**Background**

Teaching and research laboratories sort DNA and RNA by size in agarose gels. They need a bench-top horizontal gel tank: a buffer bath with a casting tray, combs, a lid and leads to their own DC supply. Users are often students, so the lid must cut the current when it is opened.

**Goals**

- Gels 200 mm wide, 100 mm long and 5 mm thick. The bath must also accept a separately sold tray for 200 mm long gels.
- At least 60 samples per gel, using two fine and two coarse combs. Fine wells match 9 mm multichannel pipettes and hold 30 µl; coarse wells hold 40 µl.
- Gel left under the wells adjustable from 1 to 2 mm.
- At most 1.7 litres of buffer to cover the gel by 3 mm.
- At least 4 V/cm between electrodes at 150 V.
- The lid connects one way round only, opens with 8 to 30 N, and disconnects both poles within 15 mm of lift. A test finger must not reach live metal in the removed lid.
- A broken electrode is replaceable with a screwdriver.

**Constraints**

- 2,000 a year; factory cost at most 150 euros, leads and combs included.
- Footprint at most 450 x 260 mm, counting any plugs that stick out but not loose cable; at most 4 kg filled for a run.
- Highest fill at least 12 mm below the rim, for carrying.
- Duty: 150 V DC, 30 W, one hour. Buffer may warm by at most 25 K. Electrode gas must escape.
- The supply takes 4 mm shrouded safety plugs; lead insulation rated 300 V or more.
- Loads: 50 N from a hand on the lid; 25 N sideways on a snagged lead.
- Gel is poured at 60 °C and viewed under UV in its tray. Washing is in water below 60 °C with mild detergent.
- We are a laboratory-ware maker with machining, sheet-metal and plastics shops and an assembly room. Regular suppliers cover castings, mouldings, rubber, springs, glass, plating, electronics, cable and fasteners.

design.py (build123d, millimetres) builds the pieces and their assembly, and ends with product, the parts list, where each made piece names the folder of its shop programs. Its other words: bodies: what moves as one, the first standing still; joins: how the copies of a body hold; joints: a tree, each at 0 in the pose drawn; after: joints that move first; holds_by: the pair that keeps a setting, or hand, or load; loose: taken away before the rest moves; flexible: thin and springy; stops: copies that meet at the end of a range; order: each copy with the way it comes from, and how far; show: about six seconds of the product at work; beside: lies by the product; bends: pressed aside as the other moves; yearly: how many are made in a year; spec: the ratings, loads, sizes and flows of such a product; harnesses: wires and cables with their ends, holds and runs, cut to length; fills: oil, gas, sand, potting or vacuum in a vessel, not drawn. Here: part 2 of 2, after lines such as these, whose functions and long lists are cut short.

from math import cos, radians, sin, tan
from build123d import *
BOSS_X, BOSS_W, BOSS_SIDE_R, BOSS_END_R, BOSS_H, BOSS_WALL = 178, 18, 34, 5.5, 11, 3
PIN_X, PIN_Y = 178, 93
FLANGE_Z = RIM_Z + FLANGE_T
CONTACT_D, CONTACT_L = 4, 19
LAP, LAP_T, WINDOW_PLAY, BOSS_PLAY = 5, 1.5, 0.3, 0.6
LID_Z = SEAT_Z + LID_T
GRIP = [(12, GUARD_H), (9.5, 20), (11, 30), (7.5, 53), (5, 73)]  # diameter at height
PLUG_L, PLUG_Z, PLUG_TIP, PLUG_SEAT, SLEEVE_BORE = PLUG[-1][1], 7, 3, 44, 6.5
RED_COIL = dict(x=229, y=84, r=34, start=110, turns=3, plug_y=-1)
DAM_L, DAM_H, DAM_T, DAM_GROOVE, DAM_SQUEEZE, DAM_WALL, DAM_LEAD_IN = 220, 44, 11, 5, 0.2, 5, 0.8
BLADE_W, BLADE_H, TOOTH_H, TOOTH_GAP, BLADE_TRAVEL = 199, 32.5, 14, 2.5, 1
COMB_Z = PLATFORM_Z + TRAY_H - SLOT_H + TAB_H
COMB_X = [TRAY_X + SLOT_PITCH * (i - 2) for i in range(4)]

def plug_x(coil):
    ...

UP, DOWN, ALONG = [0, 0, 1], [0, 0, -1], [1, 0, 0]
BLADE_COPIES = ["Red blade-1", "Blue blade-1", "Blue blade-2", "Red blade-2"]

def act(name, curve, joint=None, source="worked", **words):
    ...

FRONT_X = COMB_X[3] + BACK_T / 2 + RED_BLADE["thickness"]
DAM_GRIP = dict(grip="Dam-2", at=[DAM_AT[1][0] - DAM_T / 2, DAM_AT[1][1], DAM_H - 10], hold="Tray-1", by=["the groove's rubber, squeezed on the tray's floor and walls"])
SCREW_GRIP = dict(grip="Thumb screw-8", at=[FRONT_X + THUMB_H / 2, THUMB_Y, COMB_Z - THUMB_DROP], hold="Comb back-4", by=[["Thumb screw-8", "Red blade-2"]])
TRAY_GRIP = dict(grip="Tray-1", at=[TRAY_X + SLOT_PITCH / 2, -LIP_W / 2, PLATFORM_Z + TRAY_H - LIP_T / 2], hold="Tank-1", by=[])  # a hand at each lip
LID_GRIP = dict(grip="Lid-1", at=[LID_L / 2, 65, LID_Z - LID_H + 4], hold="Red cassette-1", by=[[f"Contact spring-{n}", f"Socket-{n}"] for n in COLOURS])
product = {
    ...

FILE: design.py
    "spec": {
        "volts": 150, "watts": 30, "range_c": [4, 65], "meets": ["water"],  # DC; buffer of pH 8.3 and mild detergent
        "wetted": ["Tank-1", "Tray-1", "Red cassette-1", "Black cassette-1", "Red electrode wire-1", "Black electrode wire-1", "Wire sleeve-1", "Wire sleeve-2", "Dam-1", "Dam-2", *BLADE_COPIES],
        "loads": [
            {"on": "Red cassette-1", "newtons": 30, "way": DOWN, "at": [BOSS_X, 0, FLANGE_Z + BOSS_H]},  # a thumb, as the lid is raised
            {"on": "Window-1", "newtons": 50, "way": DOWN, "at": [0, 0, LID_Z + LAP_T]},  # a hand that presses the lid home
            {"on": "Red fitting-1", "newtons": 25, "way": ALONG, "at": [PIN_X, PIN_Y, LID_Z + GRIP[-2][1]]},  # a tug that would slide the full tank
        ],
        "mates": [["Red plug contact-1", "4 mm plug"], ["Socket-1", "4 mm socket"], ["Contact pin-1", "4 mm plug"], ["Blue blade-1", "pitch 9"]],
        "acts": [
            act("dam on", [[0, 0], [1, 35], [DAM_GROOVE, 30]], mate="gel tray's end", **DAM_GRIP),
            act("thumb screw loosen", [[0, 100], [30, 5], [360, 3]], "screw 8", source="two thirds of the tightening torque", **SCREW_GRIP),
            act("blade set", [[BLADE_TRAVEL, -0.1], [0, -0.1]], "blade 4", grip="Red blade-2", at=[FRONT_X, 0, COMB_Z], hold="Comb back-4", by=[["Red blade-2", "Comb back-4"]]),
            act("thumb screw tighten", [[360, 3], [30, 5], [0, 150]], "screw 8", source="0.1 to 0.2 N m is usual", **SCREW_GRIP),
            act("comb pull", [[0, 0.3], [1, 3], [4, 1], [5, 0.3], [40, 0.3]], "comb 4", source="weight worked, suction guessed",
                grip="Comb back-4", at=[COMB_X[3], 0, COMB_Z - 5], hold="Tray-1", by=["suction of the gel"]),  # back and blade are pinched together
            act("dam off", [[0, 30], [DAM_GROOVE - 1, 30], [DAM_GROOVE, 0]], mate="gel tray's end", **DAM_GRIP),
            act("tray place", [[45, -2.6], [0, -2.6]], "tray", **TRAY_GRIP),  # tray and combs; the gel adds 1 N
            act("lid close", [[100, -5.7], [6.5, -5.7], [4.2, 13], [3.5, 7.8], [0, 7.8]], "lid", **LID_GRIP),
            act("plug in", [[0, 0], [3, 10], [CONTACT_L, 8]], mate="4 mm socket", source="guessed",
                grip="Red plug-1", at=[plug_x(RED_COIL), RED_COIL["plug_y"] + 50, PLUG_Z], by=["the bought plug's contact spring and sleeve spring"]),
            act("lid open", [[0, 19.2], [4, 19.2], [6.5, 5.7], [100, 5.7]], "lid", **LID_GRIP),
            act("tray lift", [[0, 2.6], [45, 2.6]], "tray", **TRAY_GRIP),
        ],
    },
}
